We need a micro metal-gear servo for the steering of 1/18 crawlers, sold to car makers and as a spare. Plan on 100,000 a year and keep it under $4 to build, with horn and screws in the bag. Our gear tooling goes down to module 0.3 and I don't want to buy finer for this.

It drops into the cars' existing mount: a 23.3 x 12.5 mm opening with two 2 mm screws 28 mm apart. The steering links want the output axis 5.4 mm from the midpoint of those screws, towards the end where the lead comes out. There's 18 mm of room below the mounting face and 18 mm above it, arm and arm screw included. Other makers' arms have to fit, so the output gets the usual 21-tooth, 4.85 mm spline and an M2 screw. Our own arm needs 1 mm link holes at several radii, out to at least 13 mm. The lead needs 130 mm free length and a JR-pattern plug for 0.64 mm pins at 2.54 mm. Whole set under 15 g, please.

Torque is 1.5 kg cm at stall and a third of that for long stretches; speed is 500 degrees a second, both at 4.8 V. The receiver gives anything from 4.8 to 6 V. A 1 to 2 ms pulse steers 45 degrees each way, and some customers will command 90 each way, so it must get there without hitting anything. Slack at the arm has to stay under 3 degrees when new, or the car wanders. Kids will jam a wheel against a rock and hold the stick, so a few minutes of stall mustn't burn it out. It lives under the body shell in dust; nobody expects it to work under water.

---

## What a stalled wheel does to the output

- 1.5 kg cm is 0.147 N m. A link 10 mm out feels 15 N.
- Arms have inner holes too. At 4.6 mm, stall gives 0.147 / 0.0046 = 32 N sideways on the spline. This sizes the bearings.
- A third of the torque, 0.049 N m, must last.
- Fitting an arm pushes along the axis; I take 30 N by hand.

The mount leaves room for a body of 22.8 x 12 mm, with 0.25 mm clear on each side.

## Two hundred to one in a 12 mm width

A brushed motor of 8 x 10 x 12 mm gives 18,000 rpm and 1.4 mN m at stall on 4.8 V. Speed caps the ratio at 18,000 x 6 / 500 = 216. Torque needs at least 0.147 / 0.0014 = 105 before losses. I go near the cap to leave room for friction.

| Choice | Option | Result |
|---|---|---|
| Gear train | Three stages, 8:47 each | Wheels 14.4 mm across at module 0.3; too wide |
| | Four stages in a row | Centre distances add up to 23.7 mm; too long |
| | **Four stages stacked on two axes** | Largest wheel 9.9 mm; fits |
| Motor | Lying along the case | 12 mm plus a 9 mm sensor is 21 mm, in 20.8 mm |
| | **Standing at the far end** | 8 + 9 mm, with room for a partition; spur gears throughout |
| Feedback | Sensor on its own gear | Adds backlash to the reading |
| | **Sensor on the output axis** | Turns with the output |
| Output bearing | Ball bearings | More bought parts against a $4 target |
| | **Plain metal bush** | Enough at this speed; cheaper |

The stages are 8:30, 8:32, 8:32 and 9:31, or 206.7:1. The axes stand 5.7 and 6.0 mm apart. Stall torque then needs 0.147 / (0.0014 x 206.7) = 51% efficiency.

## Teeth that carry 32 N

The last mesh carries 0.147 / 0.00465 = 32 N. One output-gear tooth, loaded at its tip, sees 6 x 31.6 x 0.525 / (2.5 x 0.44²) = 206 MPa, against roughly 300 MPa yield for brass; the root's notch and fatigue are still to be added. Its face is therefore 2.5 mm wide, while the wheels before it need only 1.3, 1.0 and 0.8 mm.

Pinions with 8 teeth would be undercut, so they are shifted outward by half a module and the wheels inward. Their tips would then come to a point at 3.3 mm diameter; 3.2 mm leaves a 0.09 mm land.

A pinion tooth meets its wheel three to four times as often as a wheel tooth does. In the compound gears the two slow pinions are steel, and the fast, lightly loaded one is bronze; the motor's own pinion is brass. Each compound gear is a pinion pressed into a brass wheel, because a hob could not run out beside a wheel cut in one piece with it.

## Holding the spline upright

The output runs in a bush in the turret and, 10.45 mm below, on a slim shaft through the case's deck. The arm pulls 4.3 mm above the bush. With link and tooth forces aligned, the bush takes 45 + 22 = 67 N, or 67 / (4.87 x 0.9) = 15 MPa. With them opposed, the deck bearing takes 13 + 12 = 25 N, or 25 / (1.33 x 1.1) = 17 MPa on nylon, whose creep and wear have to be worked out.

That 25 N bends the shaft where it enters the output gear: 25 x 5.45 / 0.164 mm³ = 830 MPa at the flat. Soft stainless would yield, so the shaft is hardened to 50 HRC, which yields near 1,400 MPa; fatigue at the flat's end isn't shown yet. Its collar passes a push on the spline to the deck, and the gear running on the shaft carries none.

The middle axis is a hardened 1.2 mm dowel held at both ends, so gear C is not overhung.

## Stops beyond the last pulse

A 1.2 mm spring pin in the output gear meets two lugs in the turret at 94°, 4° past the widest command. At stall it presses 0.147 / 0.0033 = 45 N onto about 1.2 mm², or 37 MPa. There is no clutch.

## Three shells and what goes in them

The deck belongs to the middle case: motor and sensor enter from below, gears from above. The two covers close it with four long screws. Aluminium would double the shells' mass and need its bearing seats machined; glass-filled nylon moulds the seats in one shot. The core pins for the bearing seats are adjusted after the first shots, which corrects the seats' mean size but not their scatter.

| Piece | Material | Process |
|---|---|---|
| Top cover, middle case, bottom cover | PA6-GF30 | Injection moulded, 0.6° draft |
| Horn | PA6 | Injection moulded |
| Motor pinion, wheels A to C | Brass C360 | Turned, hobbed |
| Pinion A | Phosphor bronze | Turned, knurled, hobbed, reamed |
| Pinions B, C | 42CrMo4, about 30 HRC | The same |
| Output gear | Brass C360 | Turned, tapped, broached, hobbed |
| Sensor shaft | Stainless 420 | Headed, hardened, ground |
| Output bush | Stainless 303 | Turned, knurled, reamed |
| Control board | FR4 | Placed and reflowed |

Bought: motor, 5 kilohm potentiometer, dowel, spring pin, nylon washer, screws, and the plug crimped to its lead.

## A jammed wheel and a 6 V receiver

On a 6 V supply the controller switches the motor so that it gets 4.8 V at most on average. After 2.3 s of stall it holds the current to 0.25 A. The firmware for both is still to be shown and tested. With a winding of 4.8 / 0.7 = 6.9 ohm, heat falls from 3.4 W to 0.43 W, while 36% of stall torque remains.

The board lies under the motor and takes the motor's tabs and the sensor's legs directly, so no wires run between them. The three-core lead leaves through a notch at the lower seam, where a ridge bites its insulation.

## Building it, and opening it again

1. Press the dowel into the deck; fit the motor from below with its pinion on.
2. Drop in the sensor shaft, then gears A, B and C and the washer.
3. Press on the output gear, with an anvil under the shaft.
4. Grease, then fit the top cover with its bush.
5. Turn over, push on and glue the potentiometer, then solder the board with its lead.
6. Fit the bottom cover and drive the screws. On the tester's first pulse the controller finds both stops and stores its centre.

The four screws open the servo for fresh grease. Gears A, B and C are captive under the pressed output gear, so a worn train means a new servo.

## Against the brief

- **Mount:** sizes met. Body 22.8 x 12 mm, 2.1 mm holes 28 mm apart, output at 5.4 mm. Fitting is to be tested: body and lead together measure 22.8 + 1.1 = 23.9 mm, so the servo has to go in tilted, lead first.
- **Height:** met. 16.2 mm below; 15.7 mm above with arm and screw.
- **Spline, arm screw and plug:** met, at the sizes given; the fit of other makers' arms is to be tested.
- **Link radius:** met, 14.6 mm.
- **Lead:** met, about 145 mm.
- **Travel:** 90° met, stops at 94°; 45° each way from 1 to 2 ms is to be tested with the controller.
- **Stall torque:** to be tested; it depends on the 51%.
- **Speed:** to be tested. 18,000 x 6 / 206.7 = 522°/s before friction; if that takes over 4%, the motor must be faster.
- **Lasting load, jammed wheel, 4.8 to 6 V:** to be tested with the firmware on a real board.
- **Slack:** to be tested. The meshes give 0.84°; with bearing play I estimate 2°. The seats' tolerances add to this and must be summed.
- **Mass:** estimated at 13 + 0.9 + 0.8 = 14.7 g, for the servo, its lead, and the horn with the loose screws. That leaves 0.3 g for the board's components, solder and grease; to be weighed.
- **Dust:** to be tested. The lower seam overlaps only along its sides, and nothing is sealed.
- **Module 0.3:** met in every stage.
- **Cost:** not costed; quotes at 100,000 a year are needed before release. Plain bearings, moulded shells and a carbon potentiometer serve it.

Weak spots still open: a horn wrenched by hand can damage the train, and the buyer has yet to say whether it needs a clutch; brass flanks bed in under stall and wear first, so their life needs a test; a deck hole at its large limit leaves the dowel 0.025 mm loose, though captive; and if every seat lies at its limit, the contact ratio may fall to about 0.9, which would make the mesh rough. These last two call for tighter seat tolerances.

design.py (build123d, millimetres) builds the pieces and their assembly, and ends with product, the parts list, where each made piece names the folder of its shop programs. Its other words: bodies: what moves as one, the first standing still; joins: how the copies of a body hold; joints: a tree, each at 0 in the pose drawn; stops: copies that meet at the end of a range; couples: gears, screws, belts and cables; cables: drawn only; order: each copy with the way it comes from, and how far; show: about six seconds of the product at work; beside: lies by the product; part_of: the larger machine; yearly: how many are made in a year; spec: the ratings, loads, sizes and flows of such a product; drives: what moves each axis; tools: tool points with their payload; tolerances: datums, sizes and fits that matter, by piece.

FILE: design.py
"""Micro metal-gear steering servo, 1.5 kg cm, with its lead, horn and screws."""
import math

from build123d import *


# Case. Its frame: x along it, y across, z along the output, from the underside of the tabs.
case_length = 22.8
case_width = 12
corner_r = 0.6
wall = 1
draft = 0.6
tab_span = 32.4
tab_thick = 1.8
tab_hole_pitch = 28  # the mount of the 9 g servo class
tab_hole_d = 2.1  # clears the 2 mm mounting screws
tab_slot = 1
shoulder_z = 6.6
shoulder_r = 0.7
turret_z = 10.6
turret_d = 11.6
lobe_d = 5.7
lobe_blend_r = 1.5
mark_d = 2.2
mark_depth = 0.15
shoulder_mark_x = -7.2
seam_z = -11.2
seam_break = 0.12
base_z = -16.2
notch_size = 2.6
notch_depth = 0.5
deck_top = 0.5
deck_under = -0.9
pad_height = 0.2  # thrust pad under gear A
pad_d = 2.4
recess_d = 2.8  # thrust seat of the sensor shaft's collar
recess_depth = 0.3
register_play = 0.05  # a side
boss_grip = 0.04  # the deck is this much tight on the motor's boss; the seats' bands are under tolerances
pin_grip = 0.01  # and this much on the middle pin
room_r = 0.3
turret_edge_r = 0.2
lip_thick = 0.5
lip_height = 0.6
lip_length = 15
lead_in = 0.3
post_r = 1.5
screw_x = 10
screw_y = 4.6
case_screw_d = 1.2
case_screw_length = 20
case_screw_pitch = 0.4
case_screw_thread = 5
case_screw_head_d = 2
screw_hole_d = 1.3
pilot_d = 1
pilot_depth = 4.9
gear_room_d = 10.4
turret_room_d = 10
lobe_room_d = 3.9
partition_z = -7
pin_boss_d = 2.7

# Gear train: teeth of the pinion and of the wheel in each stage, 206.7 : 1 in all
stage_1 = (8, 30)
stage_2 = (8, 32)
stage_3 = (8, 32)
stage_4 = (9, 31)
module = 0.3
pressure_angle = 20
shift = 0.5  # pinions outward, wheels inward
topping = 0.1  # off the pinions' diameter, for a tip land
backlash = 0.025  # off each gear
output_x = 5.4
pin_x = output_x - module * sum(stage_4) / 2
motor_x = pin_x - module * sum(stage_1) / 2
pin_d = 1.2
pin_length = 12
pin_z = -2.4
running_play = 0.02  # of the gears' reamed bores on the ground pin and shaft
pin_bore = pin_d + running_play
shaft_bore = 1.35  # in gear B
shaft_d = shaft_bore - running_play
shaft_collar = (2.5, 0.5)  # diameter and thickness; it takes a push on the spline to the deck
deck_bore = 1.38  # lower bearing of the output
interference = 0.015  # of knurled seats; the knurl's fine crests bite into the brass and are drawn plain
edge_break = 0.1
spigot_lead = 0.2

# Compound gears: spigot diameter, spigot length, face of the wheel, face of the pinion, bore
gear_a = (2, 1, 0.8, 1.5, pin_bore)
gear_b = (2, 2.3, 1, 1.8, shaft_bore)
gear_c = (2.2, 1.5, 1.3, 2.9, pin_bore)
gear_a_z = deck_top + pad_height
recess_z = deck_top - recess_depth
gear_b_z = recess_z + shaft_collar[1]
gear_c_z = gear_a_z + gear_a[1] + gear_a[3]
washer_z = gear_b_z + gear_b[1] + gear_b[3]
washer_thick = 0.2
washer_d = 3
washer_bore = 1.5
end_float = 0.2
gear_b_float = 0.1  # between the shaft's collar and the output gear
motor_pinion_face = 1.5
motor_pinion_z = 0.4

# Output
output_z = washer_z + washer_thick + gear_b_float
output_face = 2.5
collar_d = 5.3
bush_bore = 4.9
journal_play = 0.03
journal_d = bush_bore - journal_play
spline_d = 4.85  # 21-tooth micro servo spline, vee teeth
spline_root_d = 4.3
spline_teeth = 21
spline_land = 0.09  # at tip and root
spline_relief = (4.2, 0.4)  # diameter and width of the groove that the broach runs out into
spline_length = 3
spline_end_z = turret_z + spline_length
output_length = spline_end_z - output_z
spline_start = output_length - spline_length
spline_chamfer = 0.2
horn_thread_d = 2  # M2; drawn plain in the output
horn_thread_pitch = 0.4
horn_thread_depth = 4.8
tap_drill_d = 1.6
tap_drill_depth = 5.5
bush_d = 5.8
bush_interference = 0.04  # in the moulded seat, as turned; the knurl on top of it is drawn plain
bush_z = turret_z - wall
bush_length = turret_z - bush_z
bush_foot = 0.6
turret_hole_d = 5.45
bush_nose_d = 5.4
collar_top = bush_z - end_float - output_z
stop_pin_d = 1.2  # as fitted; the spring pin is 1.3 when free
stop_pin_length = 4
stop_pin_r = 3.3
stop_gap = end_float + 0.1  # over the pin and under the lugs, so that the collar takes a pull on the spline
stop_pin_z = bush_z - stop_gap - stop_pin_length
stop_lug_z = output_z + output_face + stop_gap
stop_lug_width = 1.5  # behind the pin
travel = 90  # the most that a pulse commands, each way from the centre
stop_angle = travel + 4
shaft_length = 12.4
shaft_chamfer = 0.3
shaft_seat = 2.9  # the upper flat; the output gear is pressed down to its end
shaft_flat = 0.41  # both flats, from the axis, on the stop pin's side
shaft_flat_length = 3.4  # the lower flat
shaft_interference = 0.02  # across the output gear's D-hole
shaft_z = output_z + shaft_seat - shaft_length
shaft_collar_z = recess_z - shaft_z

# Motor, size M10
motor_d = 10
motor_flats = 8
motor_length = 12
motor_cap = 1.6
motor_boss = (4, 0.8)
motor_rear_boss = (3, 0.7)
motor_shaft_d = 1
motor_tab_y = 3.4
motor_tab = (0.7, 0.2, 1.4)
motor_play = 0.06
armature = (6, 6.5, 1.5)  # diameter, length, depth under the motor's face
armature_gap = 0.2
armature_slot = 0.8

# Potentiometer
pot_size = (9, 9.5, 3.6)
pot_corner = 2.2
pot_rotor = (7, 1.2, 3)
pot_interference = 0.02  # across the rotor's D-hole
pot_key = (0.5, 1)  # depth and width of the rib that stands in the body's notch
pot_key_play = 0.02  # a side
pot_leg_x = -3.2
pot_leg_pitch = 2.2
pot_leg = (0.3, 0.5)

# Control board
board_size = (20.2, 9.5, 0.8)
board_corner = 1.5
board_hole_d = 3.4
motor_pad_hole = 1
pot_pad_hole = 0.8
board_top = deck_under - motor_length
board_z = board_top - board_size[2]
board_float = 0.25  # over the bottom cover's posts
lead_pad_x = 6.6
lead_pad_pitch = 1.4
lead_pad_hole = 0.6

# Lead: three cores of 28 AWG side by side
core_d = 1.1
lead_z = seam_z - core_d / 2
lead_notch = 3 * core_d + 0.1
lead_grip = (0.5, 0.25)  # a ridge in the notch that bites the insulation: width and height

# Plug, JR pattern: three sockets for 0.64 square pins
contact_pitch = 2.54
plug_size = (2.5, 14.7, 7.9)
plug_collar = (3, 5.2, 8.3)
plug_cavity = 1.7
plug_mouth = 1.2
plug_funnel = (1.8, 0.4)  # width and depth of each mouth's lead-in
plug_front_wall = 0.6
plug_window = (4, 6.2)
plug_tongue_length = 3
plug_slit = 0.5
plug_key_chamfer = 0.25
plug_barb = 0.8
contact_size = 1.6
contact_box = 5.4
contact_length = 12
contact_crimp = 3.5
header_pin = 0.64

# Horn
hub_d = 6.9
hub_height = 4
socket_depth = 2.5
screw_seat_d = 4.6
screw_seat_depth = 0.7
horn_hole_d = 2.2
spline_grip = 0.03  # a push fit, on the diameter
horn_edge_r = 0.2
arm_draft = 1
arm_thick = 1.4
arm_root_width = 5.8
arm_tip_d = 3.9
arm_tip_x = 14
link_hole_d = 1
link_hole_first = 4.6
link_hole_pitch = 2
link_holes = 6

# Loose screws
horn_screw_length = 5
horn_screw_head = (3.5, 1.3)
horn_screw_chamfer = 0.24
horn_screw_core = 1.55
mount_screw_d = 2
mount_screw_length = 8
mount_screw_pitch = 0.9
mount_screw_flange = (5, 0.4)
mount_screw_head = (3.5, 1.3)
mount_screw_core = 1.4
mount_screw_point = 1.8
head_round = 0.8
head_recess = (2, 1.1)  # span and depth of the cross

ON = (Align.CENTER, Align.CENTER, Align.MIN)
UNDER = (Align.CENTER, Align.CENTER, Align.MAX)
lean = math.tan(math.radians(draft))
screw_places = [(sx * screw_x, sy * screw_y) for sx in (-1, 1) for sy in (-1, 1)]
room_length = case_length - 2 * wall
room_width = case_width - 2 * wall


def polar(r, angle):
    return r * math.cos(angle), r * math.sin(angle)


def tip_d(teeth, x):
    return module * (teeth + 2 + 2 * x) - topping * (x > 0)


def toothed(teeth, x):
    """Involute outline with profile shift x; one tooth stands on +x."""
    alpha = math.radians(pressure_angle)
    pitch_r = module * teeth / 2
    base_r, tip_r = pitch_r * math.cos(alpha), tip_d(teeth, x) / 2
    root_r = pitch_r - (1.25 - x) * module
    involute = lambda a: math.tan(a) - a
    at_pitch = (module * (math.pi / 2 + 2 * x * math.tan(alpha)) - backlash) / (2 * pitch_r)
    half = lambda r: at_pitch + involute(alpha) - involute(math.acos(min(base_r / r, 1)))
    foot_r = root_r + (0.4 - 0.2 * x) * module  # where the flank runs into the root's round
    radii = [foot_r + (tip_r - foot_r) * k / 5 for k in range(6)]
    step = 2 * math.pi / teeth
    edges = []
    for k in range(teeth):
        rising = [polar(r, k * step - half(r)) for r in radii]
        falling = [polar(r, k * step + half(r)) for r in reversed(radii)]
        edges += [
            Edge.make_spline([Vector(p) for p in rising]),
            Edge.make_three_point_arc(rising[-1], polar(tip_r, k * step), falling[0]),
            Edge.make_spline([Vector(p) for p in falling]),
            Edge.make_three_point_arc(falling[-1], polar(root_r, (k + 0.5) * step), polar(foot_r, (k + 1) * step - half(foot_r))),
        ]
    return Face(Wire(edges))


def spline_corners(tight=0):
    """The vee teeth of the spline, tight smaller across; one tooth stands on +x."""
    tip_r, root_r, step = (spline_d - tight) / 2, (spline_root_d - tight) / 2, 2 * math.pi / spline_teeth
    tip, root = spline_land / 2 / tip_r, step / 2 - spline_land / 2 / root_r
    return [polar(r, k * step + angle) for k in range(spline_teeth) for r, angle in ((root_r, -root), (tip_r, -tip), (tip_r, tip), (root_r, root))]


def splined(tight=0):
    with BuildSketch() as outline:
        Polygon(*spline_corners(tight), align=None)
    return outline.sketch


def d_hole(tight):
    """The section of the sensor shaft's ends, tight smaller across."""
    with BuildSketch() as outline:
        Circle((shaft_d - tight) / 2)
        with Locations((shaft_flat - tight / 2, 0)):
            Rectangle(shaft_d, 2 * shaft_d, align=(Align.MIN, Align.CENTER), mode=Mode.SUBTRACT)
    return outline.sketch


def turned(points):
    """Half section through (radius, z), for a revolve about z."""
    with BuildSketch(Plane.XZ) as section:
        with BuildLine():
            Polyline(*points, close=True)
        make_face()
    return section.sketch


def double_d(diameter, flats):
    with BuildSketch() as outline:
        Circle(diameter / 2)
        Rectangle(flats, diameter + 1, mode=Mode.INTERSECT)
    return outline.sketch


# ---------------------------------------------------------------- case


def turret(foot):
    """The turret over the output gear, blended into the lobe over the middle pin."""
    height = turret_z - foot
    with BuildPart() as part:
        for x, d in ((output_x, turret_d), (pin_x, lobe_d)):
            with Locations((x, 0, foot)):
                Cone(d / 2, d / 2 - lean * height, height, align=ON)
        fillet(part.edges().filter_by(GeomType.BSPLINE), lobe_blend_r)
    return part.part


def top_cover_outside():
    with BuildPart() as cover:
        with BuildSketch():
            Rectangle(case_length, case_width)
        extrude(amount=shoulder_z, taper=draft)
        fillet(cover.edges().group_by(Axis.Z)[-1].filter_by(Axis.Y), shoulder_r)
        with BuildSketch():
            RectangleRounded(tab_span, case_width, corner_r)
        extrude(amount=tab_thick, taper=draft)
        add(turret(shoulder_z - wall))
        fillet(cover.edges().group_by(Axis.Z)[-1], turret_edge_r)
        with Locations((pin_x, 0, turret_z), (shoulder_mark_x, 0, shoulder_z)):
            Cone(mark_d / 2 - mark_depth, mark_d / 2, mark_depth, align=UNDER, mode=Mode.SUBTRACT)
        # slotted mounting holes
        with BuildSketch():
            with GridLocations(tab_hole_pitch, 1, 2, 1):
                Circle(tab_hole_d / 2)
            with GridLocations(tab_span, 1, 2, 1):
                Rectangle(tab_span - tab_hole_pitch, tab_slot)
        extrude(amount=tab_thick, mode=Mode.SUBTRACT)
    return cover.part


def shell_room(z_open, z_end, z_posts=None):
    """The inside of a shell, narrowing from its open end; its four screw posts stand from z_end to z_posts."""
    with BuildPart() as room:
        with BuildSketch(Plane.XY.offset(z_open)):
            Rectangle(room_length, room_width)
        extrude(amount=z_end - z_open, taper=draft)
        fillet(room.edges() - room.edges().group_by(Axis.Z)[0 if z_end > z_open else -1], room_r)
        if z_posts is not None:
            height = abs(z_end - z_posts)
            radii = (post_r, post_r + lean * height)
            with Locations(*[(x, y, min(z_posts, z_end)) for x, y in screw_places]):
                Cone(*(radii if z_end > z_posts else radii[::-1]), height, align=ON, mode=Mode.SUBTRACT)
    return room.part


def stop_lugs():
    """The two lugs in the turret, each with a round seat for the stop pin."""
    with BuildSketch() as lugs:
        with PolarLocations(stop_pin_r, 1, start_angle=stop_angle):
            with Locations((0, stop_pin_d / 8)):
                Rectangle(turret_d - 2 * stop_pin_r, stop_lug_width + 3 * stop_pin_d / 8, align=(Align.CENTER, Align.MIN))
            Circle(stop_pin_d / 2, mode=Mode.SUBTRACT)
        mirror(about=Plane.XZ)
        Circle((bush_d + edge_break) / 2, mode=Mode.SUBTRACT)  # lets the bush pass
    return lugs.sketch


def make_top_cover():
    ceiling, roof = shoulder_z - wall, turret_z - wall
    pinion_top = gear_c_z + gear_c[1] + gear_c[3] + end_float
    with BuildPart() as room:
        add(shell_room(0, ceiling, 0))
        with Locations((output_x, 0), (pin_x, 0)):
            Cone(gear_room_d / 2, gear_room_d / 2 - lean * ceiling, ceiling, align=ON)
        with Locations((output_x, 0, ceiling)):
            Cone(turret_room_d / 2, turret_room_d / 2 - lean * (roof - ceiling), roof - ceiling, align=ON)
        fillet(room.edges().group_by(Axis.Z)[-1], room_r)
        extrude(Pos(output_x, 0, stop_lug_z) * stop_lugs(), amount=roof - stop_lug_z, dir=(0, 0, 1), mode=Mode.SUBTRACT)
        with Locations((pin_x, 0, ceiling)):
            Cone(lobe_room_d / 2, lobe_room_d / 2 - lean * (pinion_top - ceiling), pinion_top - ceiling, align=ON)
    with BuildPart() as cover:
        add(top_cover_outside())
        add(room.part, mode=Mode.SUBTRACT)
        with Locations((output_x, 0, bush_z)):
            Cylinder(bush_d / 2, bush_foot, align=ON, mode=Mode.SUBTRACT)  # bush seat
            Cylinder(turret_hole_d / 2, bush_length, align=ON, mode=Mode.SUBTRACT)
        with Locations((pin_x, 0, pinion_top)):  # upper seat of the middle pin, a push fit
            Cylinder(pin_d / 2, pin_z + pin_length + end_float - pinion_top, align=ON, mode=Mode.SUBTRACT)
            Cone(pin_d / 2 + lead_in, pin_d / 2, lead_in, align=ON, mode=Mode.SUBTRACT)
        with Locations(*screw_places):
            Cylinder(pilot_d / 2, pilot_depth, align=ON, mode=Mode.SUBTRACT)
    return cover.part


def middle_case_outside():
    with BuildPart() as case:
        with BuildSketch(Plane.XY.offset(seam_z)):
            RectangleRounded(case_length, case_width, corner_r)
        extrude(amount=-seam_z, taper=draft)
        chamfer(case.edges().group_by(Axis.Z)[-1], seam_break)
        # the raised deck is the top cover's register
        with BuildSketch():
            Rectangle(room_length - 2 * register_play, room_width - 2 * register_play)
            with Locations(*screw_places):
                Circle(post_r + 0.1, mode=Mode.SUBTRACT)
        extrude(amount=deck_top)
        chamfer(case.edges().group_by(Axis.Z)[-1], lead_in)
        with Locations((pin_x, 0, deck_top)):
            Cylinder(pad_d / 2, pad_height, align=ON)
        with Locations((pin_x, 0, gear_a_z)):  # lower seat of the middle pin
            CounterSinkHole((pin_d - pin_grip) / 2, pin_d / 2 + 2 * edge_break, gear_a_z - pin_z, counter_sink_angle=90)
        with Locations((output_x, 0, deck_top)):
            Cone(recess_d / 2, recess_d / 2 + edge_break, recess_depth, align=UNDER, mode=Mode.SUBTRACT)
    return case.part


def make_middle_case():
    with BuildPart() as room:
        add(shell_room(seam_z, deck_under))
        # partition behind the motor, boss under the middle pin, rib that keys the potentiometer
        with BuildSketch(Plane.XY.offset(deck_under)):
            with Locations((motor_x + motor_flats / 2 + wall / 2, 0)):
                Rectangle(wall + 0.2, case_width)
        extrude(amount=partition_z - deck_under, taper=draft, mode=Mode.SUBTRACT)
        boss = deck_under - pin_z + wall
        with Locations((pin_x, 0, deck_under)):
            Cone(pin_boss_d / 2 - lean * boss, pin_boss_d / 2, boss, align=UNDER, mode=Mode.SUBTRACT)
        with BuildSketch(Plane.XY.offset(deck_under)):
            with Locations((output_x + pot_size[0] / 2 - pot_key[0], 0)):
                Rectangle(pot_key[0] + wall, pot_key[1], align=(Align.MIN, Align.CENTER))
        extrude(amount=-pot_size[2], taper=draft, mode=Mode.SUBTRACT)
        # motor pocket
        depth = deck_under - seam_z
        sizes = [(motor_d + 2 * grow, motor_flats + 2 * grow) for grow in (motor_play, motor_play + lean * depth)]
        loft([Pos(motor_x, 0, z) * double_d(*size) for z, size in zip((deck_under, seam_z), sizes)], ruled=True)
    with BuildPart() as case:
        add(middle_case_outside())
        add(room.part, mode=Mode.SUBTRACT)
        with Locations((0, 0, seam_z)):  # rebate for the bottom cover's lips
            Box(lip_length + 2 * register_play, room_width + 2 * (lip_thick + register_play), lip_height + 0.1, align=ON, mode=Mode.SUBTRACT)
        with Locations((motor_x, 0, deck_under)):  # centres the motor's boss
            seat_r = (motor_boss[0] - boss_grip) / 2
            Cylinder(seat_r, deck_top - deck_under, align=ON, mode=Mode.SUBTRACT)
            Cone(seat_r + lead_in, seat_r, lead_in, align=ON, mode=Mode.SUBTRACT)
        with Locations((output_x, 0, deck_under)):  # lower bearing of the output
            Cylinder(deck_bore / 2, recess_z - deck_under, align=ON, mode=Mode.SUBTRACT)
        with Locations(*[(x, y, seam_z) for x, y in screw_places]):  # screw channels in the corners
            Cone(screw_hole_d / 2 - lean * seam_z, screw_hole_d / 2, -seam_z, align=ON, mode=Mode.SUBTRACT)
    return case.part


def bottom_cover_outside():
    with BuildPart() as cover:
        with BuildSketch(Plane.XY.offset(seam_z)):
            RectangleRounded(case_length, case_width, corner_r)
        extrude(amount=base_z - seam_z, taper=draft)
        chamfer(cover.edges().group_by(Axis.Z)[-1], seam_break)
        # corner notches for the screw heads
        with BuildSketch(Plane.XY.offset(base_z)):
            with GridLocations(case_length, case_width, 2, 2):
                RectangleRounded(2 * notch_size, 2 * notch_size, notch_size - (case_length / 2 - screw_x))
        extrude(amount=notch_depth, mode=Mode.SUBTRACT)
    return cover.part


def lead_notch_section():
    """The lead's way through the end wall, a little wider at the seam."""
    with BuildSketch(Plane.YZ) as section:
        flare = 0.1
        Polygon((-lead_notch / 2, seam_z - core_d), (lead_notch / 2, seam_z - core_d), (lead_notch / 2 + flare, seam_z), (-lead_notch / 2 - flare, seam_z), align=None)
    return section.sketch


def make_bottom_cover():
    floor = base_z + wall
    with BuildPart() as cover:
        add(bottom_cover_outside())
        with Locations((0, 0, seam_z)):  # lips
            Box(lip_length, room_width + 2 * lip_thick, lip_height, align=ON)
        with Locations((0, 0, seam_z)):
            Box(lip_length, room_width, lip_height, align=ON, mode=Mode.SUBTRACT)
        # the posts end just under the board, and catch it and the motor in a fall
        add(shell_room(seam_z, floor, board_z - board_float), mode=Mode.SUBTRACT)
        # the lips give way to the motor's round sides
        extrude(Pos(motor_x, 0, board_top - 0.1) * double_d(motor_d + 0.2, motor_flats), amount=seam_z + lip_height - board_top + 0.1, dir=(0, 0, 1), mode=Mode.SUBTRACT)
        extrude(lead_notch_section(), amount=case_length / 2, dir=(1, 0, 0), mode=Mode.SUBTRACT)
        with Locations((case_length / 2 - wall / 2, 0, seam_z - core_d)):
            Box(lead_grip[0], lead_notch + wall / 2, lead_grip[1], align=ON)
        with Locations(*[(x, y, base_z) for x, y in screw_places]):
            Cone(screw_hole_d / 2, screw_hole_d / 2 + lean * (seam_z - base_z), seam_z - base_z, align=ON, mode=Mode.SUBTRACT)
    return cover.part


# ---------------------------------------------------------------- gears


def pinion(stage, gear):
    """Teeth above a knurled spigot, which is pressed through its wheel and bears as a spacer."""
    spigot_d, spigot_length, _, face, bore = gear
    r = (spigot_d + interference) / 2
    with BuildPart() as part:
        revolve(turned([(0, 0), (r - edge_break, 0), (r, spigot_lead), (r, spigot_length), (0, spigot_length)]), Axis.Z)
        extrude(Pos(0, 0, spigot_length) * toothed(stage[0], shift), amount=face)
        with Locations(Plane.XY.reverse()):
            CounterSinkHole(bore / 2, bore / 2 + edge_break, counter_sink_angle=90)
    return part.part


def wheel(stage, gear):
    bore, _, face, *_ = gear
    with BuildPart() as part:
        extrude(toothed(stage[1], -shift), amount=face)
        with Locations((0, 0, face)):
            CounterSinkHole(bore / 2, bore / 2 + edge_break, counter_sink_angle=90)
    return part.part


def make_pinion_a():
    return pinion(stage_2, gear_a)


def make_pinion_b():
    return pinion(stage_3, gear_b)


def make_pinion_c():
    return pinion(stage_4, gear_c)


def make_wheel_a():
    return wheel(stage_1, gear_a)


def make_wheel_b():
    return wheel(stage_2, gear_b)


def make_wheel_c():
    return wheel(stage_3, gear_c)


def make_motor_pinion():
    with BuildPart() as part:
        extrude(toothed(stage_1[0], shift), amount=motor_pinion_face)
        with Locations(Plane.XY.reverse()):
            CounterSinkHole(motor_shaft_d / 2, motor_shaft_d / 2 + edge_break, counter_sink_angle=90)
    return part.part


def make_output_gear():
    relief_r, teeth_start = spline_relief[0] / 2, spline_start + spline_relief[1]
    with BuildPart() as gear:
        extrude(toothed(stage_4[1], -shift), amount=output_face)
        revolve(turned([
            (0, output_face), (collar_d / 2, output_face), (collar_d / 2, collar_top), (journal_d / 2, collar_top),
            (journal_d / 2, spline_start), (relief_r, spline_start), (relief_r, teeth_start), (0, teeth_start),
        ]), Axis.Z)
        extrude(Pos(0, 0, teeth_start) * splined(), amount=output_length - teeth_start)
        inner, outer = spline_d / 2 - spline_chamfer, spline_d / 2 + spline_chamfer
        revolve(turned([(inner, output_length), (outer, output_length), (outer, output_length - 2 * spline_chamfer)]), Axis.Z, mode=Mode.SUBTRACT)
        with Locations((0, 0, output_length)):
            Cylinder(horn_thread_d / 2, horn_thread_depth, align=UNDER, mode=Mode.SUBTRACT)
            Cylinder(tap_drill_d / 2, tap_drill_depth, align=UNDER, mode=Mode.SUBTRACT)
        with Locations((0, 0, output_length - tap_drill_depth)):
            Cone(0, tap_drill_d / 2, tap_drill_d / 2 / math.tan(math.radians(70)), align=UNDER, mode=Mode.SUBTRACT)
        # seats of the sensor shaft and the stop pin, entered from below
        extrude(d_hole(shaft_interference), amount=output_length - tap_drill_depth, mode=Mode.SUBTRACT)
        with Locations(Plane.XY.reverse()):
            with Locations((stop_pin_r, 0)):
                CounterSinkHole(stop_pin_d / 2, stop_pin_d / 2 + edge_break, counter_sink_angle=90)
    return gear.part


def make_sensor_shaft():
    with BuildPart() as shaft:
        Cylinder(shaft_d / 2, shaft_length, align=ON)
        chamfer(shaft.edges().filter_by(GeomType.CIRCLE), shaft_chamfer)
        with Locations((0, 0, shaft_collar_z)):
            Cylinder(shaft_collar[0] / 2, shaft_collar[1], align=ON)
        for start, length in ((0, shaft_flat_length), (shaft_length - shaft_seat, shaft_seat)):
            with Locations((shaft_flat, 0, start)):
                Box(shaft_d, 2 * shaft_d, length, align=(Align.MIN, Align.CENTER, Align.MIN), mode=Mode.SUBTRACT)
    return shaft.part


def make_output_bush():
    bore_r, foot_r, nose_r = bush_bore / 2, (bush_d + bush_interference) / 2, bush_nose_d / 2
    with BuildPart() as bush:
        revolve(turned([
            (bore_r, edge_break), (bore_r + edge_break, 0), (foot_r, 0), (foot_r, bush_foot - edge_break), (foot_r - edge_break / 2, bush_foot),
            (nose_r, bush_foot), (nose_r, bush_length), (bore_r, bush_length),
        ]), Axis.Z)
    return bush.part


def dowel(d, length):
    with BuildPart() as pin:
        Cylinder(d / 2, length, align=ON)
        chamfer(pin.edges().filter_by(GeomType.CIRCLE), d / 10)
    return pin.part


def make_middle_pin():
    return dowel(pin_d, pin_length)


def make_stop_pin():
    return dowel(stop_pin_d, stop_pin_length)


def make_thrust_washer():
    with BuildPart() as washer:
        Cylinder(washer_d / 2, washer_thick, align=ON)
        Hole(washer_bore / 2)
    return washer.part


# ---------------------------------------------------------------- electrics


def make_motor_stator():
    """Can with magnets, bearing bosses and brush cap; its face is z = 0."""
    with BuildPart() as can:
        extrude(double_d(motor_d, motor_flats), amount=-motor_length)
        chamfer(can.edges().group_by(Axis.Z)[-1], lead_in)
        Cylinder(motor_boss[0] / 2, motor_boss[1], align=ON)
        with Locations((0, 0, -motor_length)):
            Cylinder(motor_rear_boss[0] / 2, motor_rear_boss[1], align=UNDER)
            with GridLocations(1, 2 * motor_tab_y, 1, 2):
                Box(*motor_tab, align=UNDER)
        with Locations((0, 0, -wall)):
            Cylinder(armature[0] / 2 + armature_gap, motor_length - motor_cap - wall, align=UNDER, mode=Mode.SUBTRACT)
        with Locations((0, 0, -motor_length)):
            Cylinder(motor_shaft_d / 2 + 0.02, motor_length + motor_boss[1], align=ON, mode=Mode.SUBTRACT)
    return can.part


def make_motor_rotor():
    """Shaft, three-pole armature and commutator."""
    with BuildPart() as rotor:
        with Locations((0, 0, -motor_length)):
            Cylinder(motor_shaft_d / 2, motor_length + motor_pinion_z + motor_pinion_face - deck_under, align=ON)
        chamfer(rotor.edges().filter_by(GeomType.CIRCLE), edge_break)
        with Locations((0, 0, motor_pinion_z - deck_under)):  # knurl under the pinion
            Cylinder((motor_shaft_d + interference) / 2, motor_pinion_face - 2 * edge_break, align=ON)
        with BuildSketch(Plane.XY.offset(-armature[2])):
            Circle(armature[0] / 2)
            with PolarLocations(armature[0] / 2, 3):
                Rectangle(armature[0] / 2, armature_slot, mode=Mode.SUBTRACT)
        extrude(amount=-armature[1])
        with Locations((0, 0, -wall - 0.05)):
            Cylinder(motor_shaft_d, motor_length - motor_cap - wall - 0.1, align=UNDER)
    return rotor.part


def make_potentiometer_body():
    """Housing with its carbon track, keying notch and three legs; its face is z = 0."""
    with BuildPart() as body:
        with BuildSketch() as outline:
            Rectangle(*pot_size[:2])
            chamfer(outline.vertices(), pot_corner)
        extrude(amount=-pot_size[2])
        chamfer(body.edges().group_by(Axis.Z)[-1], lead_in)
        with Locations((pot_size[0] / 2, 0)):
            Box(2 * (pot_key[0] + edge_break), pot_key[1] + 2 * pot_key_play, pot_size[2], align=UNDER, mode=Mode.SUBTRACT)
        Cylinder(pot_rotor[0] / 2 + 0.05, pot_rotor[1] + 0.1, align=UNDER, mode=Mode.SUBTRACT)
        Cylinder(pot_rotor[2] / 2 + 0.03, pot_size[2], align=UNDER, mode=Mode.SUBTRACT)
        with Locations(*[(pot_leg_x, k * pot_leg_pitch, -pot_size[2]) for k in (-1, 0, 1)]):
            Box(*pot_leg, motor_length - pot_size[2] + motor_tab[2], align=UNDER)
    return body.part


def make_potentiometer_rotor():
    with BuildPart() as rotor:
        with Locations((0, 0, -0.05)):
            Cylinder(pot_rotor[0] / 2, pot_rotor[1], align=UNDER)
            Cylinder(pot_rotor[2] / 2, pot_size[2] - 0.05, align=UNDER)
        extrude(d_hole(pot_interference), amount=-pot_size[2], mode=Mode.SUBTRACT)
        chamfer(rotor.faces().sort_by(Axis.Z)[-1].inner_wires()[0].edges(), lead_in)
    return rotor.part


motor_pads = [(motor_x, side * motor_tab_y) for side in (1, -1)]
pot_pads = [(output_x + pot_leg_x, k * pot_leg_pitch) for k in (1, 0, -1)]
lead_pads = [(lead_pad_x, k * lead_pad_pitch) for k in (1, 0, -1)]


def make_control_board():
    with BuildPart() as board:
        with BuildSketch() as outline:
            Rectangle(*board_size[:2])
            chamfer(outline.vertices(), board_corner)
            with Locations((motor_x, 0)):
                Circle(board_hole_d / 2, mode=Mode.SUBTRACT)
            with Locations(*motor_pads):
                Circle(motor_pad_hole / 2, mode=Mode.SUBTRACT)
            with Locations(*pot_pads):
                Circle(pot_pad_hole / 2, mode=Mode.SUBTRACT)
            with Locations(*lead_pads):
                Circle(lead_pad_hole / 2, mode=Mode.SUBTRACT)
        extrude(amount=board_size[2])
    return board.part


# ---------------------------------------------------------------- plug


def make_plug_housing():
    """Front face on y = 0, latch side on x = 0, the middle contact at z = 0."""
    thick, length, width = plug_size
    ways = [(thick / 2, 0, k * contact_pitch) for k in (-1, 0, 1)]
    forward = (Align.CENTER, Align.MIN, Align.CENTER)
    with BuildPart() as plug:
        Box(*plug_size, align=(Align.MIN, Align.MIN, Align.CENTER))
        chamfer(plug.edges().filter_by(Axis.Y).group_by(Axis.X)[-1], plug_key_chamfer)
        with Locations((0, length, 0)):
            Box(*plug_collar, align=(Align.MIN, Align.MAX, Align.CENTER))
        with Locations(*ways):
            Box(plug_mouth, length, plug_mouth, align=forward, mode=Mode.SUBTRACT)
            with Locations((0, plug_front_wall, 0)):
                Box(plug_cavity, length, plug_cavity, align=forward, mode=Mode.SUBTRACT)
        with BuildSketch(Plane.XZ):
            with Locations(*[(x, z) for x, _, z in ways]):
                Rectangle(plug_funnel[0], plug_funnel[0])
        extrude(amount=-plug_funnel[1], taper=math.degrees(math.atan((plug_funnel[0] - plug_mouth) / 2 / plug_funnel[1])), mode=Mode.SUBTRACT)
        # window over the contacts, and the slits that free three latch tongues
        skin = (thick - plug_cavity) / 2
        with Locations((0, plug_window[0], 0)):
            Box(2 * skin + 0.2, plug_window[1] - plug_window[0], 2 * contact_pitch + plug_cavity, align=forward, mode=Mode.SUBTRACT)
        with Locations(*[(0, plug_window[1], side * contact_pitch / 2) for side in (-1, 1)]):
            Box(2 * skin + 0.6, plug_tongue_length, plug_slit, align=forward, mode=Mode.SUBTRACT)
        with Locations(*[(skin, plug_front_wall + contact_box + 0.2, z) for _, _, z in ways]):  # barbs
            Box(plug_barb, plug_barb, plug_cavity - 0.4, align=forward)
    return plug.part


def make_socket_contact():
    """Box socket and crimp barrel along +y."""
    forward = (Align.CENTER, Align.MIN, Align.CENTER)
    with BuildPart() as contact:
        Box(contact_size, contact_box, contact_size, align=forward)
        Box(header_pin, contact_box - 0.3, header_pin, align=forward, mode=Mode.SUBTRACT)
        with Locations((contact_size / 2 - 0.1, contact_box, 0)):
            Box(0.2, contact_length - contact_box, 1, align=forward)
        with BuildSketch(Plane.XZ.offset(-contact_length)):
            Circle(contact_size / 2 - 0.02)
            Circle(core_d / 2, mode=Mode.SUBTRACT)
        extrude(amount=contact_crimp)
    return contact.part


# ---------------------------------------------------------------- horn and screws


def horn_outside():
    """Outer face on z = 0, arm along +x."""
    with BuildPart() as horn:
        with BuildSketch():
            slope = math.asin((arm_root_width - arm_tip_d) / 2 / arm_tip_x)
            root = polar(arm_root_width / 2, math.pi / 2 - slope)
            tip = polar(arm_tip_d / 2, math.pi / 2 - slope)
            with BuildLine():
                Polyline((arm_tip_x + tip[0], tip[1]), root, (root[0], -root[1]), (arm_tip_x + tip[0], -tip[1]))
                ThreePointArc((arm_tip_x + tip[0], -tip[1]), (arm_tip_x + arm_tip_d / 2, 0), (arm_tip_x + tip[0], tip[1]))
            make_face()
        extrude(amount=arm_thick, taper=arm_draft)
        fillet(horn.edges().group_by(Axis.Z)[-1], horn_edge_r)
        Cone(hub_d / 2, hub_d / 2 - lean * hub_height, hub_height, align=ON)
        fillet(horn.edges().group_by(Axis.Z)[-1], horn_edge_r)
        floor = hub_height - socket_depth
        extrude(Pos(0, 0, floor) * splined(spline_grip), amount=socket_depth, mode=Mode.SUBTRACT)
        with Locations((0, 0, hub_height)):
            Cone(spline_root_d / 2 - 0.05, spline_d / 2 + 0.05, lead_in + 0.1, align=UNDER, mode=Mode.SUBTRACT)
        with Locations(*[(link_hole_first + k * link_hole_pitch, 0) for k in range(link_holes)]):
            Cylinder(link_hole_d / 2, arm_thick, align=ON, mode=Mode.SUBTRACT)
    return horn.part


def make_horn():
    with BuildPart() as horn:
        add(horn_outside())
        Cone(screw_seat_d / 2, screw_seat_d / 2 - 0.05, screw_seat_depth, align=ON, mode=Mode.SUBTRACT)
        Cylinder(horn_hole_d / 2, hub_height, align=ON, mode=Mode.SUBTRACT)
    return horn.part


def cross_recess(top, span, depth):
    with BuildPart() as recess:
        for plane in (Plane.XZ, Plane.YZ):
            with BuildSketch(plane):
                Polygon((-span / 2, top), (-span / 6, top - depth), (span / 6, top - depth), (span / 2, top), align=None)
            extrude(amount=span / 9, both=True)
    return recess.part


def thread_groove(d, core_d, pitch, root, length):
    """The groove of a screw's thread under its head, one turn at a time; root: its width at the core, in pitches."""
    r, core_r = d / 2 + 0.02, core_d / 2
    with BuildPart() as turn:
        with BuildSketch(Plane.XZ):
            Polygon((core_r, -root / 2 * pitch), (r, -0.46 * pitch), (r, 0.46 * pitch), (core_r, root / 2 * pitch), align=None)
        sweep(path=Edge.make_helix(pitch, pitch, d / 2), is_frenet=True)
    return [Pos(0, 0, -(k + 1.5) * pitch) * turn.part for k in range(int(length / pitch))]


def make_case_screw():
    head_d, head_height, r = case_screw_head_d, notch_depth, case_screw_d / 2
    with BuildPart() as screw:
        revolve(turned([(0, -case_screw_length), (0.6 * r, -case_screw_length), (r, 0.5 - case_screw_length), (r, 0), (head_d / 2, 0), (head_d / 2, head_height), (0, head_height)]), Axis.Z)
        fillet(screw.edges().group_by(Axis.Z)[-1], 0.25)
        add(cross_recess(head_height, 1.3, 0.5), mode=Mode.SUBTRACT)
    return screw.part


def make_horn_screw():
    head_d, head_height = horn_screw_head
    groove = thread_groove(horn_thread_d, horn_screw_core, horn_thread_pitch, 0.25, horn_screw_length)
    with BuildPart() as screw:
        Cylinder(horn_thread_d / 2, horn_screw_length, align=UNDER)
        chamfer(screw.edges().group_by(Axis.Z)[0], horn_screw_chamfer)
        add(groove, mode=Mode.SUBTRACT)
        Cylinder(head_d / 2, head_height, align=ON)
        fillet(screw.edges().group_by(Axis.Z)[-1], head_round)
        add(cross_recess(head_height, *head_recess), mode=Mode.SUBTRACT)
    return screw.part


def make_mounting_screw():
    (flange_d, flange_thick), (head_d, head_height) = mount_screw_flange, mount_screw_head
    r, tip = mount_screw_d / 2, -mount_screw_length
    groove = thread_groove(mount_screw_d, mount_screw_core, mount_screw_pitch, 0.44, mount_screw_length)
    with BuildPart() as screw:
        revolve(turned([(0, tip), (edge_break, tip), (r, tip + mount_screw_point), (r, 0), (0, 0)]), Axis.Z)
        add(groove, mode=Mode.SUBTRACT)
        Cylinder(flange_d / 2, flange_thick, align=ON)
        fillet(screw.edges().group_by(Axis.Z)[-1], flange_thick / 2)
        Cylinder(head_d / 2, head_height, align=ON)
        fillet(screw.edges().group_by(Axis.Z)[-1], head_round)
        add(cross_recess(head_height, *head_recess), mode=Mode.SUBTRACT)
    return screw.part



servo = Pos(0, 0.2, case_width / 2) * Rot(90, 0, 0)
plug = Pos(75.8, -46.5, plug_collar[2] / 2)
horn_place = Pos(33.2, -0.6, 0) * Rot(0, 0, -120)


def lying(x, y, heading, head_r, tip_r, reach):
    tilt = math.atan((head_r - tip_r) / reach)
    return Pos(x, y, head_r * math.cos(tilt)) * Rot(0, 0, heading) * Rot(0, math.degrees(tilt) - 90, 0)


horn_screw_place = lying(41.2, -9.6, -136, horn_screw_head[0] / 2, horn_thread_d / 2, horn_screw_length - horn_screw_chamfer)
mount_screw_places = [
    lying(*spot, mount_screw_flange[0] / 2, mount_screw_d / 2, mount_screw_length - mount_screw_point)
    for spot in ((47.2, -13.6, -140), (53.9, -20.7, -162))
]


def at(x, y, z):
    return list((servo * Pos(x, y, z)).position)


def wheel_z(z, gear):
    return z + gear[1] - gear[2]

if __name__ == "__main__":
    case_screw, mounting_screw, contact = make_case_screw(), make_mounting_screw(), make_socket_contact()
    assembly = Compound(children=[
        servo * make_middle_case(),  # Middle case-1
        servo * make_top_cover(),  # Top cover-1
        servo * make_bottom_cover(),  # Bottom cover-1
        *[servo * Pos(x, y, base_z + notch_depth) * Rot(180, 0, 0) * case_screw for x, y in screw_places],  # Case screw
        servo * Pos(motor_x, 0, deck_under) * make_motor_stator(),  # Motor stator-1
        servo * Pos(motor_x, 0, deck_under) * make_motor_rotor(),  # Motor rotor-1
        servo * Pos(motor_x, 0, motor_pinion_z) * make_motor_pinion(),  # Motor pinion-1
        servo * Pos(pin_x, 0, pin_z) * make_middle_pin(),  # Middle pin-1
        servo * Pos(pin_x, 0, gear_a_z) * make_pinion_a(),  # Pinion A-1
        servo * Pos(pin_x, 0, wheel_z(gear_a_z, gear_a)) * Rot(0, 0, 180 / stage_1[1]) * make_wheel_a(),  # Wheel A-1
        servo * Pos(output_x, 0, gear_b_z) * Rot(0, 0, 180 / stage_3[0]) * make_pinion_b(),  # Pinion B-1
        servo * Pos(output_x, 0, wheel_z(gear_b_z, gear_b)) * Rot(0, 0, 180 / stage_2[1]) * make_wheel_b(),  # Wheel B-1
        servo * Pos(pin_x, 0, gear_c_z) * make_pinion_c(),  # Pinion C-1
        servo * Pos(pin_x, 0, wheel_z(gear_c_z, gear_c)) * make_wheel_c(),  # Wheel C-1
        servo * Pos(output_x, 0, washer_z) * make_thrust_washer(),  # Thrust washer-1
        servo * Pos(output_x, 0, output_z) * make_output_gear(),  # Output gear-1
        servo * Pos(output_x + stop_pin_r, 0, stop_pin_z) * make_stop_pin(),  # Stop pin-1
        servo * Pos(output_x, 0, shaft_z) * make_sensor_shaft(),  # Sensor shaft-1
        servo * Pos(output_x, 0, bush_z) * make_output_bush(),  # Output bush-1
        servo * Pos(output_x, 0, deck_under) * make_potentiometer_body(),  # Potentiometer body-1
        servo * Pos(output_x, 0, deck_under) * make_potentiometer_rotor(),  # Potentiometer rotor-1
        servo * Pos(0, 0, board_z) * make_control_board(),  # Control board-1
        plug * make_plug_housing(),  # Plug housing-1
        *[plug * Pos(plug_size[0] / 2, plug_front_wall, k * contact_pitch) * contact for k in (1, 0, -1)],  # Socket contact
        horn_place * make_horn(),  # Horn-1
        horn_screw_place * make_horn_screw(),  # Horn screw-1
        *[place * mounting_screw for place in mount_screw_places],  # Mounting screw
    ])

# The lead's middle core on its way from the case to the plug
lead_way = [
    (13.6, 11.9, 6), (16.6, 12.6, 5.9), (20.4, 15.8, 5.5), (24.7, 18.8, 5.1), (30.4, 22.2, 4.7),
    (36.5, 26.7, 4.3), (40.6, 30, 4.1), (43.2, 30.7, 4), (45, 28.5, 3.9), (45.4, 24.2, 3.8),
    (47, 15, 3.5), (49, 7.9, 3.3), (52.1, 4.4, 3.2), (55.8, 5.1, 3.2), (59.2, 8.8, 3.2),
    (62, 10.8, 3.2), (69.9, 13.4, 3.3), (75.4, 16.3, 3.4), (78.3, 17, 3.4), (80, 14.6, 3.4),
    (79.9, 8.5, 3.5), (79.8, -2.4, 3.7), (78.8, -11.4, 3.8), (78.9, -18.9, 3.9), (78.1, -26, 4.1),
]


def core(k, finish):
    """One core from its hole in the board, where only its bare tinned end turns down, through the notch to its contact in the plug."""
    contact_end = plug * Pos(plug_size[0] / 2, plug_front_wall + contact_length - contact_crimp, k * contact_pitch)
    plug_back = plug * Pos(plug_size[0] / 2, plug_size[1], k * contact_pitch)
    points = [at(lead_pad_x, k * lead_pad_pitch, board_top + core_d / 2), at(room_length / 2, k * core_d, lead_z), at(case_length / 2, k * core_d, lead_z)]
    points += [[x, y, z + k * core_d] for x, y, z in lead_way] + [list(plug_back.position), list(contact_end.position)]
    chords = [(Vector(b) - Vector(a)).normalized() for a, b in zip(points[2:], points[3:-1])]
    bends = [list((before + after).normalized()) for before, after in zip(chords, chords[1:])]
    ways = [[1, 0, 0]] * 3 + bends + [[0, -1, 0]] * 2
    return {"d": core_d, "finish": finish, "through": [["case", p, w] for p, w in zip(points, ways)]}


up, down = [0, -1, 0], [0, 1, 0]  # along the output, and toward the base
seat_band, cover_band, seat_position = [-0.035, 0.035], [-0.05, 0.05], 0.1  # moulded seats, on core pins that are tuned at the first shots
stall_torque = 0.147  # N m, 1.5 kg cm
supply_volts = 4.8
stall_amps = 0.7
motor = "brushed DC motor M10, 8 x 10 x 12, neodymium magnets, 4.8 to 6 V, at 4.8 V 18000 rpm and stall 1.4 mN m at 0.7 A, knurled shaft"
potentiometer = "servo potentiometer 5 kOhm, carbon track, 220 degrees, push-fit D-hole"
servo_plug = "JR servo plug, 3 crimp sockets at 2.54 mm, 3 A"

product = {
    "name": "Micro metal-gear servo, 1.5 kg cm",
    "yearly": 100000,
    "part_of": "1/18 scale model car",
    "pieces": {
        "Middle case": {"folder": "middle_case", "material": "PA6-GF30", "finish": "black plastic"},
        "Top cover": {"folder": "top_cover", "material": "PA6-GF30", "finish": "black plastic"},
        "Bottom cover": {"folder": "bottom_cover", "material": "PA6-GF30", "finish": "black plastic"},
        "Horn": {"folder": "horn", "material": "PA6", "finish": "black plastic"},
        "Motor pinion": {"folder": "motor_pinion", "material": "brass C360", "finish": "brass"},
        "Wheel A": {"folder": "wheel_a", "material": "brass C360", "finish": "brass"},
        "Wheel B": {"folder": "wheel_b", "material": "brass C360", "finish": "brass"},
        "Wheel C": {"folder": "wheel_c", "material": "brass C360", "finish": "brass"},
        "Pinion A": {"folder": "pinion_a", "material": "phosphor bronze", "finish": "bronze"},
        # the slow, loaded pinions are cut from bar that is sold at about 30 HRC; they run in grease on a pin and a shaft of 50 HRC and more
        "Pinion B": {"folder": "pinion_b", "material": "alloy steel 42CrMo4", "finish": "steel"},
        "Pinion C": {"folder": "pinion_c", "material": "alloy steel 42CrMo4", "finish": "steel"},
        "Output gear": {"folder": "output_gear", "material": "brass C360", "finish": "brass"},
        "Sensor shaft": {"folder": "sensor_shaft", "material": "stainless steel 420", "finish": "steel"},
        "Output bush": {"folder": "output_bush", "material": "stainless steel 303", "finish": "stainless steel"},
        "Control board": {"folder": "control_board", "material": "FR4", "finish": "green"},
        "Motor stator": {"bought": motor, "material": "steel", "finish": "zinc steel", "grams": 2.3},
        "Motor rotor": {"bought": motor, "material": "steel", "finish": "copper", "grams": 0.9},
        "Potentiometer body": {"bought": potentiometer, "material": "PBT-GF30", "finish": "green plastic", "grams": 0.4},
        "Potentiometer rotor": {"bought": potentiometer, "material": "acetal (POM)", "finish": "black plastic", "grams": 0.1},
        "Middle pin": {"bought": "hardened ground dowel pin 1.2 x 12", "material": "bearing steel 100Cr6", "finish": "steel"},
        "Stop pin": {"bought": "coiled spring pin ISO 8750 1.2 x 4", "material": "spring steel", "finish": "steel"},
        "Thrust washer": {"bought": "nylon shim washer 1.5 x 3 x 0.2", "material": "PA6", "finish": "white plastic"},
        "Case screw": {"bought": "thread-forming micro screw 1.2 x 20, pan head, cross recess", "material": "steel", "finish": "blackened steel",
                       "threads": [{"male": True, "d": case_screw_d, "pitch": -case_screw_pitch, "from": [0, 0, case_screw_thread - case_screw_length], "to": [0, 0, -case_screw_length]}]},
        "Plug housing": {"bought": servo_plug, "material": "PBT-GF30", "finish": "black plastic", "grams": 0.25},
        "Socket contact": {"bought": servo_plug, "material": "phosphor bronze", "finish": "gold", "grams": 0.06},
        "Horn screw": {"bought": "pan head screw JIS B1111 M2 x 5, cross recess", "material": "steel", "finish": "nickel"},
        "Mounting screw": {"bought": "tapping screw 2 x 8, flanged pan head, cross recess", "material": "steel", "finish": "nickel"},
    },
    "bodies": {
        "case": ["Middle case-1"],
        # the washer is loose on the sensor shaft, and turns with either neighbour
        "output": ["Output gear-1", "Stop pin-1", "Sensor shaft-1", "Potentiometer rotor-1", "Thrust washer-1"],
        "gear C": ["Pinion C-1", "Wheel C-1"],
        "gear B": ["Pinion B-1", "Wheel B-1"],
        "gear A": ["Pinion A-1", "Wheel A-1"],
        "rotor": ["Motor rotor-1", "Motor pinion-1"],
    },
    "joins": [
        ["Motor pinion-1", "Motor rotor-1", "press"],
        ["Pinion A-1", "Wheel A-1", "press"],
        ["Pinion B-1", "Wheel B-1", "press"],
        ["Pinion C-1", "Wheel C-1", "press"],
        ["Stop pin-1", "Output gear-1", "press"],
        ["Sensor shaft-1", "Output gear-1", "press"],
        ["Potentiometer rotor-1", "Sensor shaft-1", "press"],
        ["Middle pin-1", "Middle case-1", "press"],
        ["Output bush-1", "Top cover-1", "press"],
        ["Motor stator-1", "Control board-1", "solder"],
        ["Potentiometer body-1", "Control board-1", "solder"],
        ["Potentiometer body-1", "Middle case-1", "glue"],
        ["Motor stator-1", "Middle case-1", "glue"],
    ],
    "joints": [
        {"name": "output", "type": "hinge", "on": "case", "moves": "output", "at": at(output_x, 0, bush_z + bush_length / 2), "axis": up, "range": [-stop_angle, stop_angle]},
        {"name": "gear C", "type": "hinge", "on": "case", "moves": "gear C", "at": at(pin_x, 0, gear_c_z + gear_c[1]), "axis": up},
        # gear B runs on the sensor shaft, which turns with the output
        {"name": "gear B", "type": "hinge", "on": "case", "moves": "gear B", "at": at(output_x, 0, gear_b_z + gear_b[1]), "axis": up},
        {"name": "gear A", "type": "hinge", "on": "case", "moves": "gear A", "at": at(pin_x, 0, gear_a_z + gear_a[1]), "axis": up},
        {"name": "rotor", "type": "hinge", "on": "case", "moves": "rotor", "at": at(motor_x, 0, deck_under), "axis": up},
    ],
    # No pulse reaches the stops. There is no clutch: they bear the motor's stall and the tightening of the horn screw, not a horn that is wrenched by hand.
    "stops": [{"joint": "output", "at": end, "between": ["Stop pin-1", "Top cover-1"]} for end in (-stop_angle, stop_angle)],
    "couples": [
        {"follows": "gear C", "drive": "output", "ratio": -stage_4[1] / stage_4[0], "between": ["Pinion C-1", "Output gear-1"]},
        {"follows": "gear B", "drive": "gear C", "ratio": -stage_3[1] / stage_3[0], "between": ["Pinion B-1", "Wheel C-1"]},
        {"follows": "gear A", "drive": "gear B", "ratio": -stage_2[1] / stage_2[0], "between": ["Pinion A-1", "Wheel B-1"]},
        {"follows": "rotor", "drive": "gear A", "ratio": -stage_1[1] / stage_1[0], "between": ["Motor pinion-1", "Wheel A-1"]},
    ],
    "drives": [{"joint": "output", "by": ["Motor stator-1", "Motor rotor-1"], "rated": round(stall_torque / 3, 3), "peak": stall_torque, "speed": 500, "brake": False}],
    "tools": [{"on": "Output gear-1", "at": at(output_x, 0, spline_end_z), "payload_kg": 1.5}],
    # One rail, VM: 4.8 to 6 V from the vehicle's receiver through the plug, 0.7 A at stall (pulses of 0.9 A at 6 V), on the red core, returning on the brown.
    # VDD: VM less one diode drop, 6 mA, for the controller, the gates and the potentiometer.
    # The yellow core brings the pulse, 3 to 6 V high, to the controller's TTL input: 1 to 2 ms steer 45 degrees each way, 0.5 to 2.5 ms steer 90, with a dead band of 5 us.
    # Motor: two tabs soldered through the board, on a bridge of four 30 V, 3 A transistors that switches at 31 kHz and brakes it shorted, so that nothing flows back into the rail. Potentiometer: three legs soldered through the board, its wiper on the controller's 10-bit converter.
    # The three cores are one flat lead, drawn apart
    "cables": [core(1, "#e0a818 plastic"), core(0, "#a01c18 plastic"), core(-1, "#3a2018 plastic")],
    "beside": ["Horn-1", "Horn screw-1", "Mounting screw-1", "Mounting screw-2"],
    "order": [
        {"put": ["Middle case-1"]},
        {"put": ["Middle pin-1"], "from": up, "travel": 6},
        {"group": "motor", "steps": [{"put": ["Motor stator-1", "Motor rotor-1"]}, {"put": ["Motor pinion-1"], "from": up, "travel": 4}]},
        {"put": ["@motor"], "from": down, "travel": 18},
        {"put": ["Sensor shaft-1"], "from": up, "travel": 8},
        # the bores of gears A, B and C are reamed to size after their wheels are pressed on
        {"group": "gear A", "steps": [{"put": ["Wheel A-1"]}, {"put": ["Pinion A-1"], "from": up, "travel": 3}]},
        {"put": ["@gear A"], "from": up, "travel": 12},
        {"group": "gear B", "steps": [{"put": ["Wheel B-1"]}, {"put": ["Pinion B-1"], "from": up, "travel": 4}]},
        {"put": ["@gear B"], "from": up, "travel": 12},
        {"group": "gear C", "steps": [{"put": ["Wheel C-1"]}, {"put": ["Pinion C-1"], "from": up, "travel": 3}]},
        {"put": ["@gear C"], "from": up, "travel": 10},
        {"put": ["Thrust washer-1"], "from": up, "travel": 6},
        # an anvil under the shaft's lower end takes the press, and turns it by its flat
        {"group": "output", "steps": [{"put": ["Output gear-1"]}, {"put": ["Stop pin-1"], "from": down, "travel": 5}]},
        {"put": ["@output"], "from": up, "travel": 6},
        # teeth, bores, collar and journal get 0.05 g of plastic-safe PAO grease with PTFE, NLGI 1, before the cover goes on; it is no piece here
        {"group": "top", "steps": [{"put": ["Top cover-1"]}, {"put": ["Output bush-1"], "from": down, "travel": 12}]},
        {"put": ["@top"], "from": up, "travel": 16},
        # turned over in a nest that holds the output at its centre; the potentiometer comes set to its middle, is pushed on by its rotor's hub, and is centred by the shaft while its glue sets
        {"put": ["Potentiometer body-1", "Potentiometer rotor-1"], "from": down, "travel": 18},
        # the plug comes crimped to its lead, which is soldered to the loose board first, and goes in with it
        {"put": ["Plug housing-1", "Socket contact-1", "Socket contact-2", "Socket contact-3"], "from": [0, 0, 1], "travel": 15},
        {"put": ["Control board-1"], "from": down, "travel": 4},
        {"put": ["Bottom cover-1"], "from": down, "travel": 8},
        {"put": [f"Case screw-{n}" for n in (1, 2, 3, 4)], "from": down, "travel": 22},
        # on the tester's first pulse the controller feels for both stops, and stores them as its centre and scale
        {"put": ["Horn-1", "Horn screw-1", "Mounting screw-1", "Mounting screw-2"], "from": [0, 0, 1], "travel": 15},
    ],
    "show": [
        {"move": {"output": 45}, "seconds": 0.8},
        {"move": {"output": -45}, "seconds": 1.2},
        {"move": {"output": travel}, "seconds": 1.4},
        {"move": {"output": -travel}, "seconds": 1.6},
        {"move": {"output": 0}, "seconds": 1},
    ],
    "tolerances": {
        "Middle case": {"datums": [[0, room_width / 2 + wall / 2, 0], [pin_x, 0, -1]], "features": [
            {"at": [pin_x, 0, -1], "size": seat_band},
            {"at": [output_x, 0, -0.4], "size": seat_band, "position": seat_position},
            {"at": [motor_x, 0, 0], "size": seat_band, "position": seat_position},
        ]},
        "Top cover": {"datums": [[0, room_width / 2 + wall / 2, 0], [output_x, 0, bush_z + bush_foot / 2]], "features": [
            {"at": [output_x, 0, bush_z + bush_foot / 2], "size": cover_band},
            {"at": [pin_x, 0, pin_z + pin_length - wall], "size": cover_band, "position": seat_position},
        ]},
    },
    "spec": {
        "grams": 13,
        "volts": supply_volts,
        "watts": round(supply_volts * stall_amps, 1),  # at stall
        "loads": [{"joint": "output", "newton_metres": stall_torque}],
    },
}
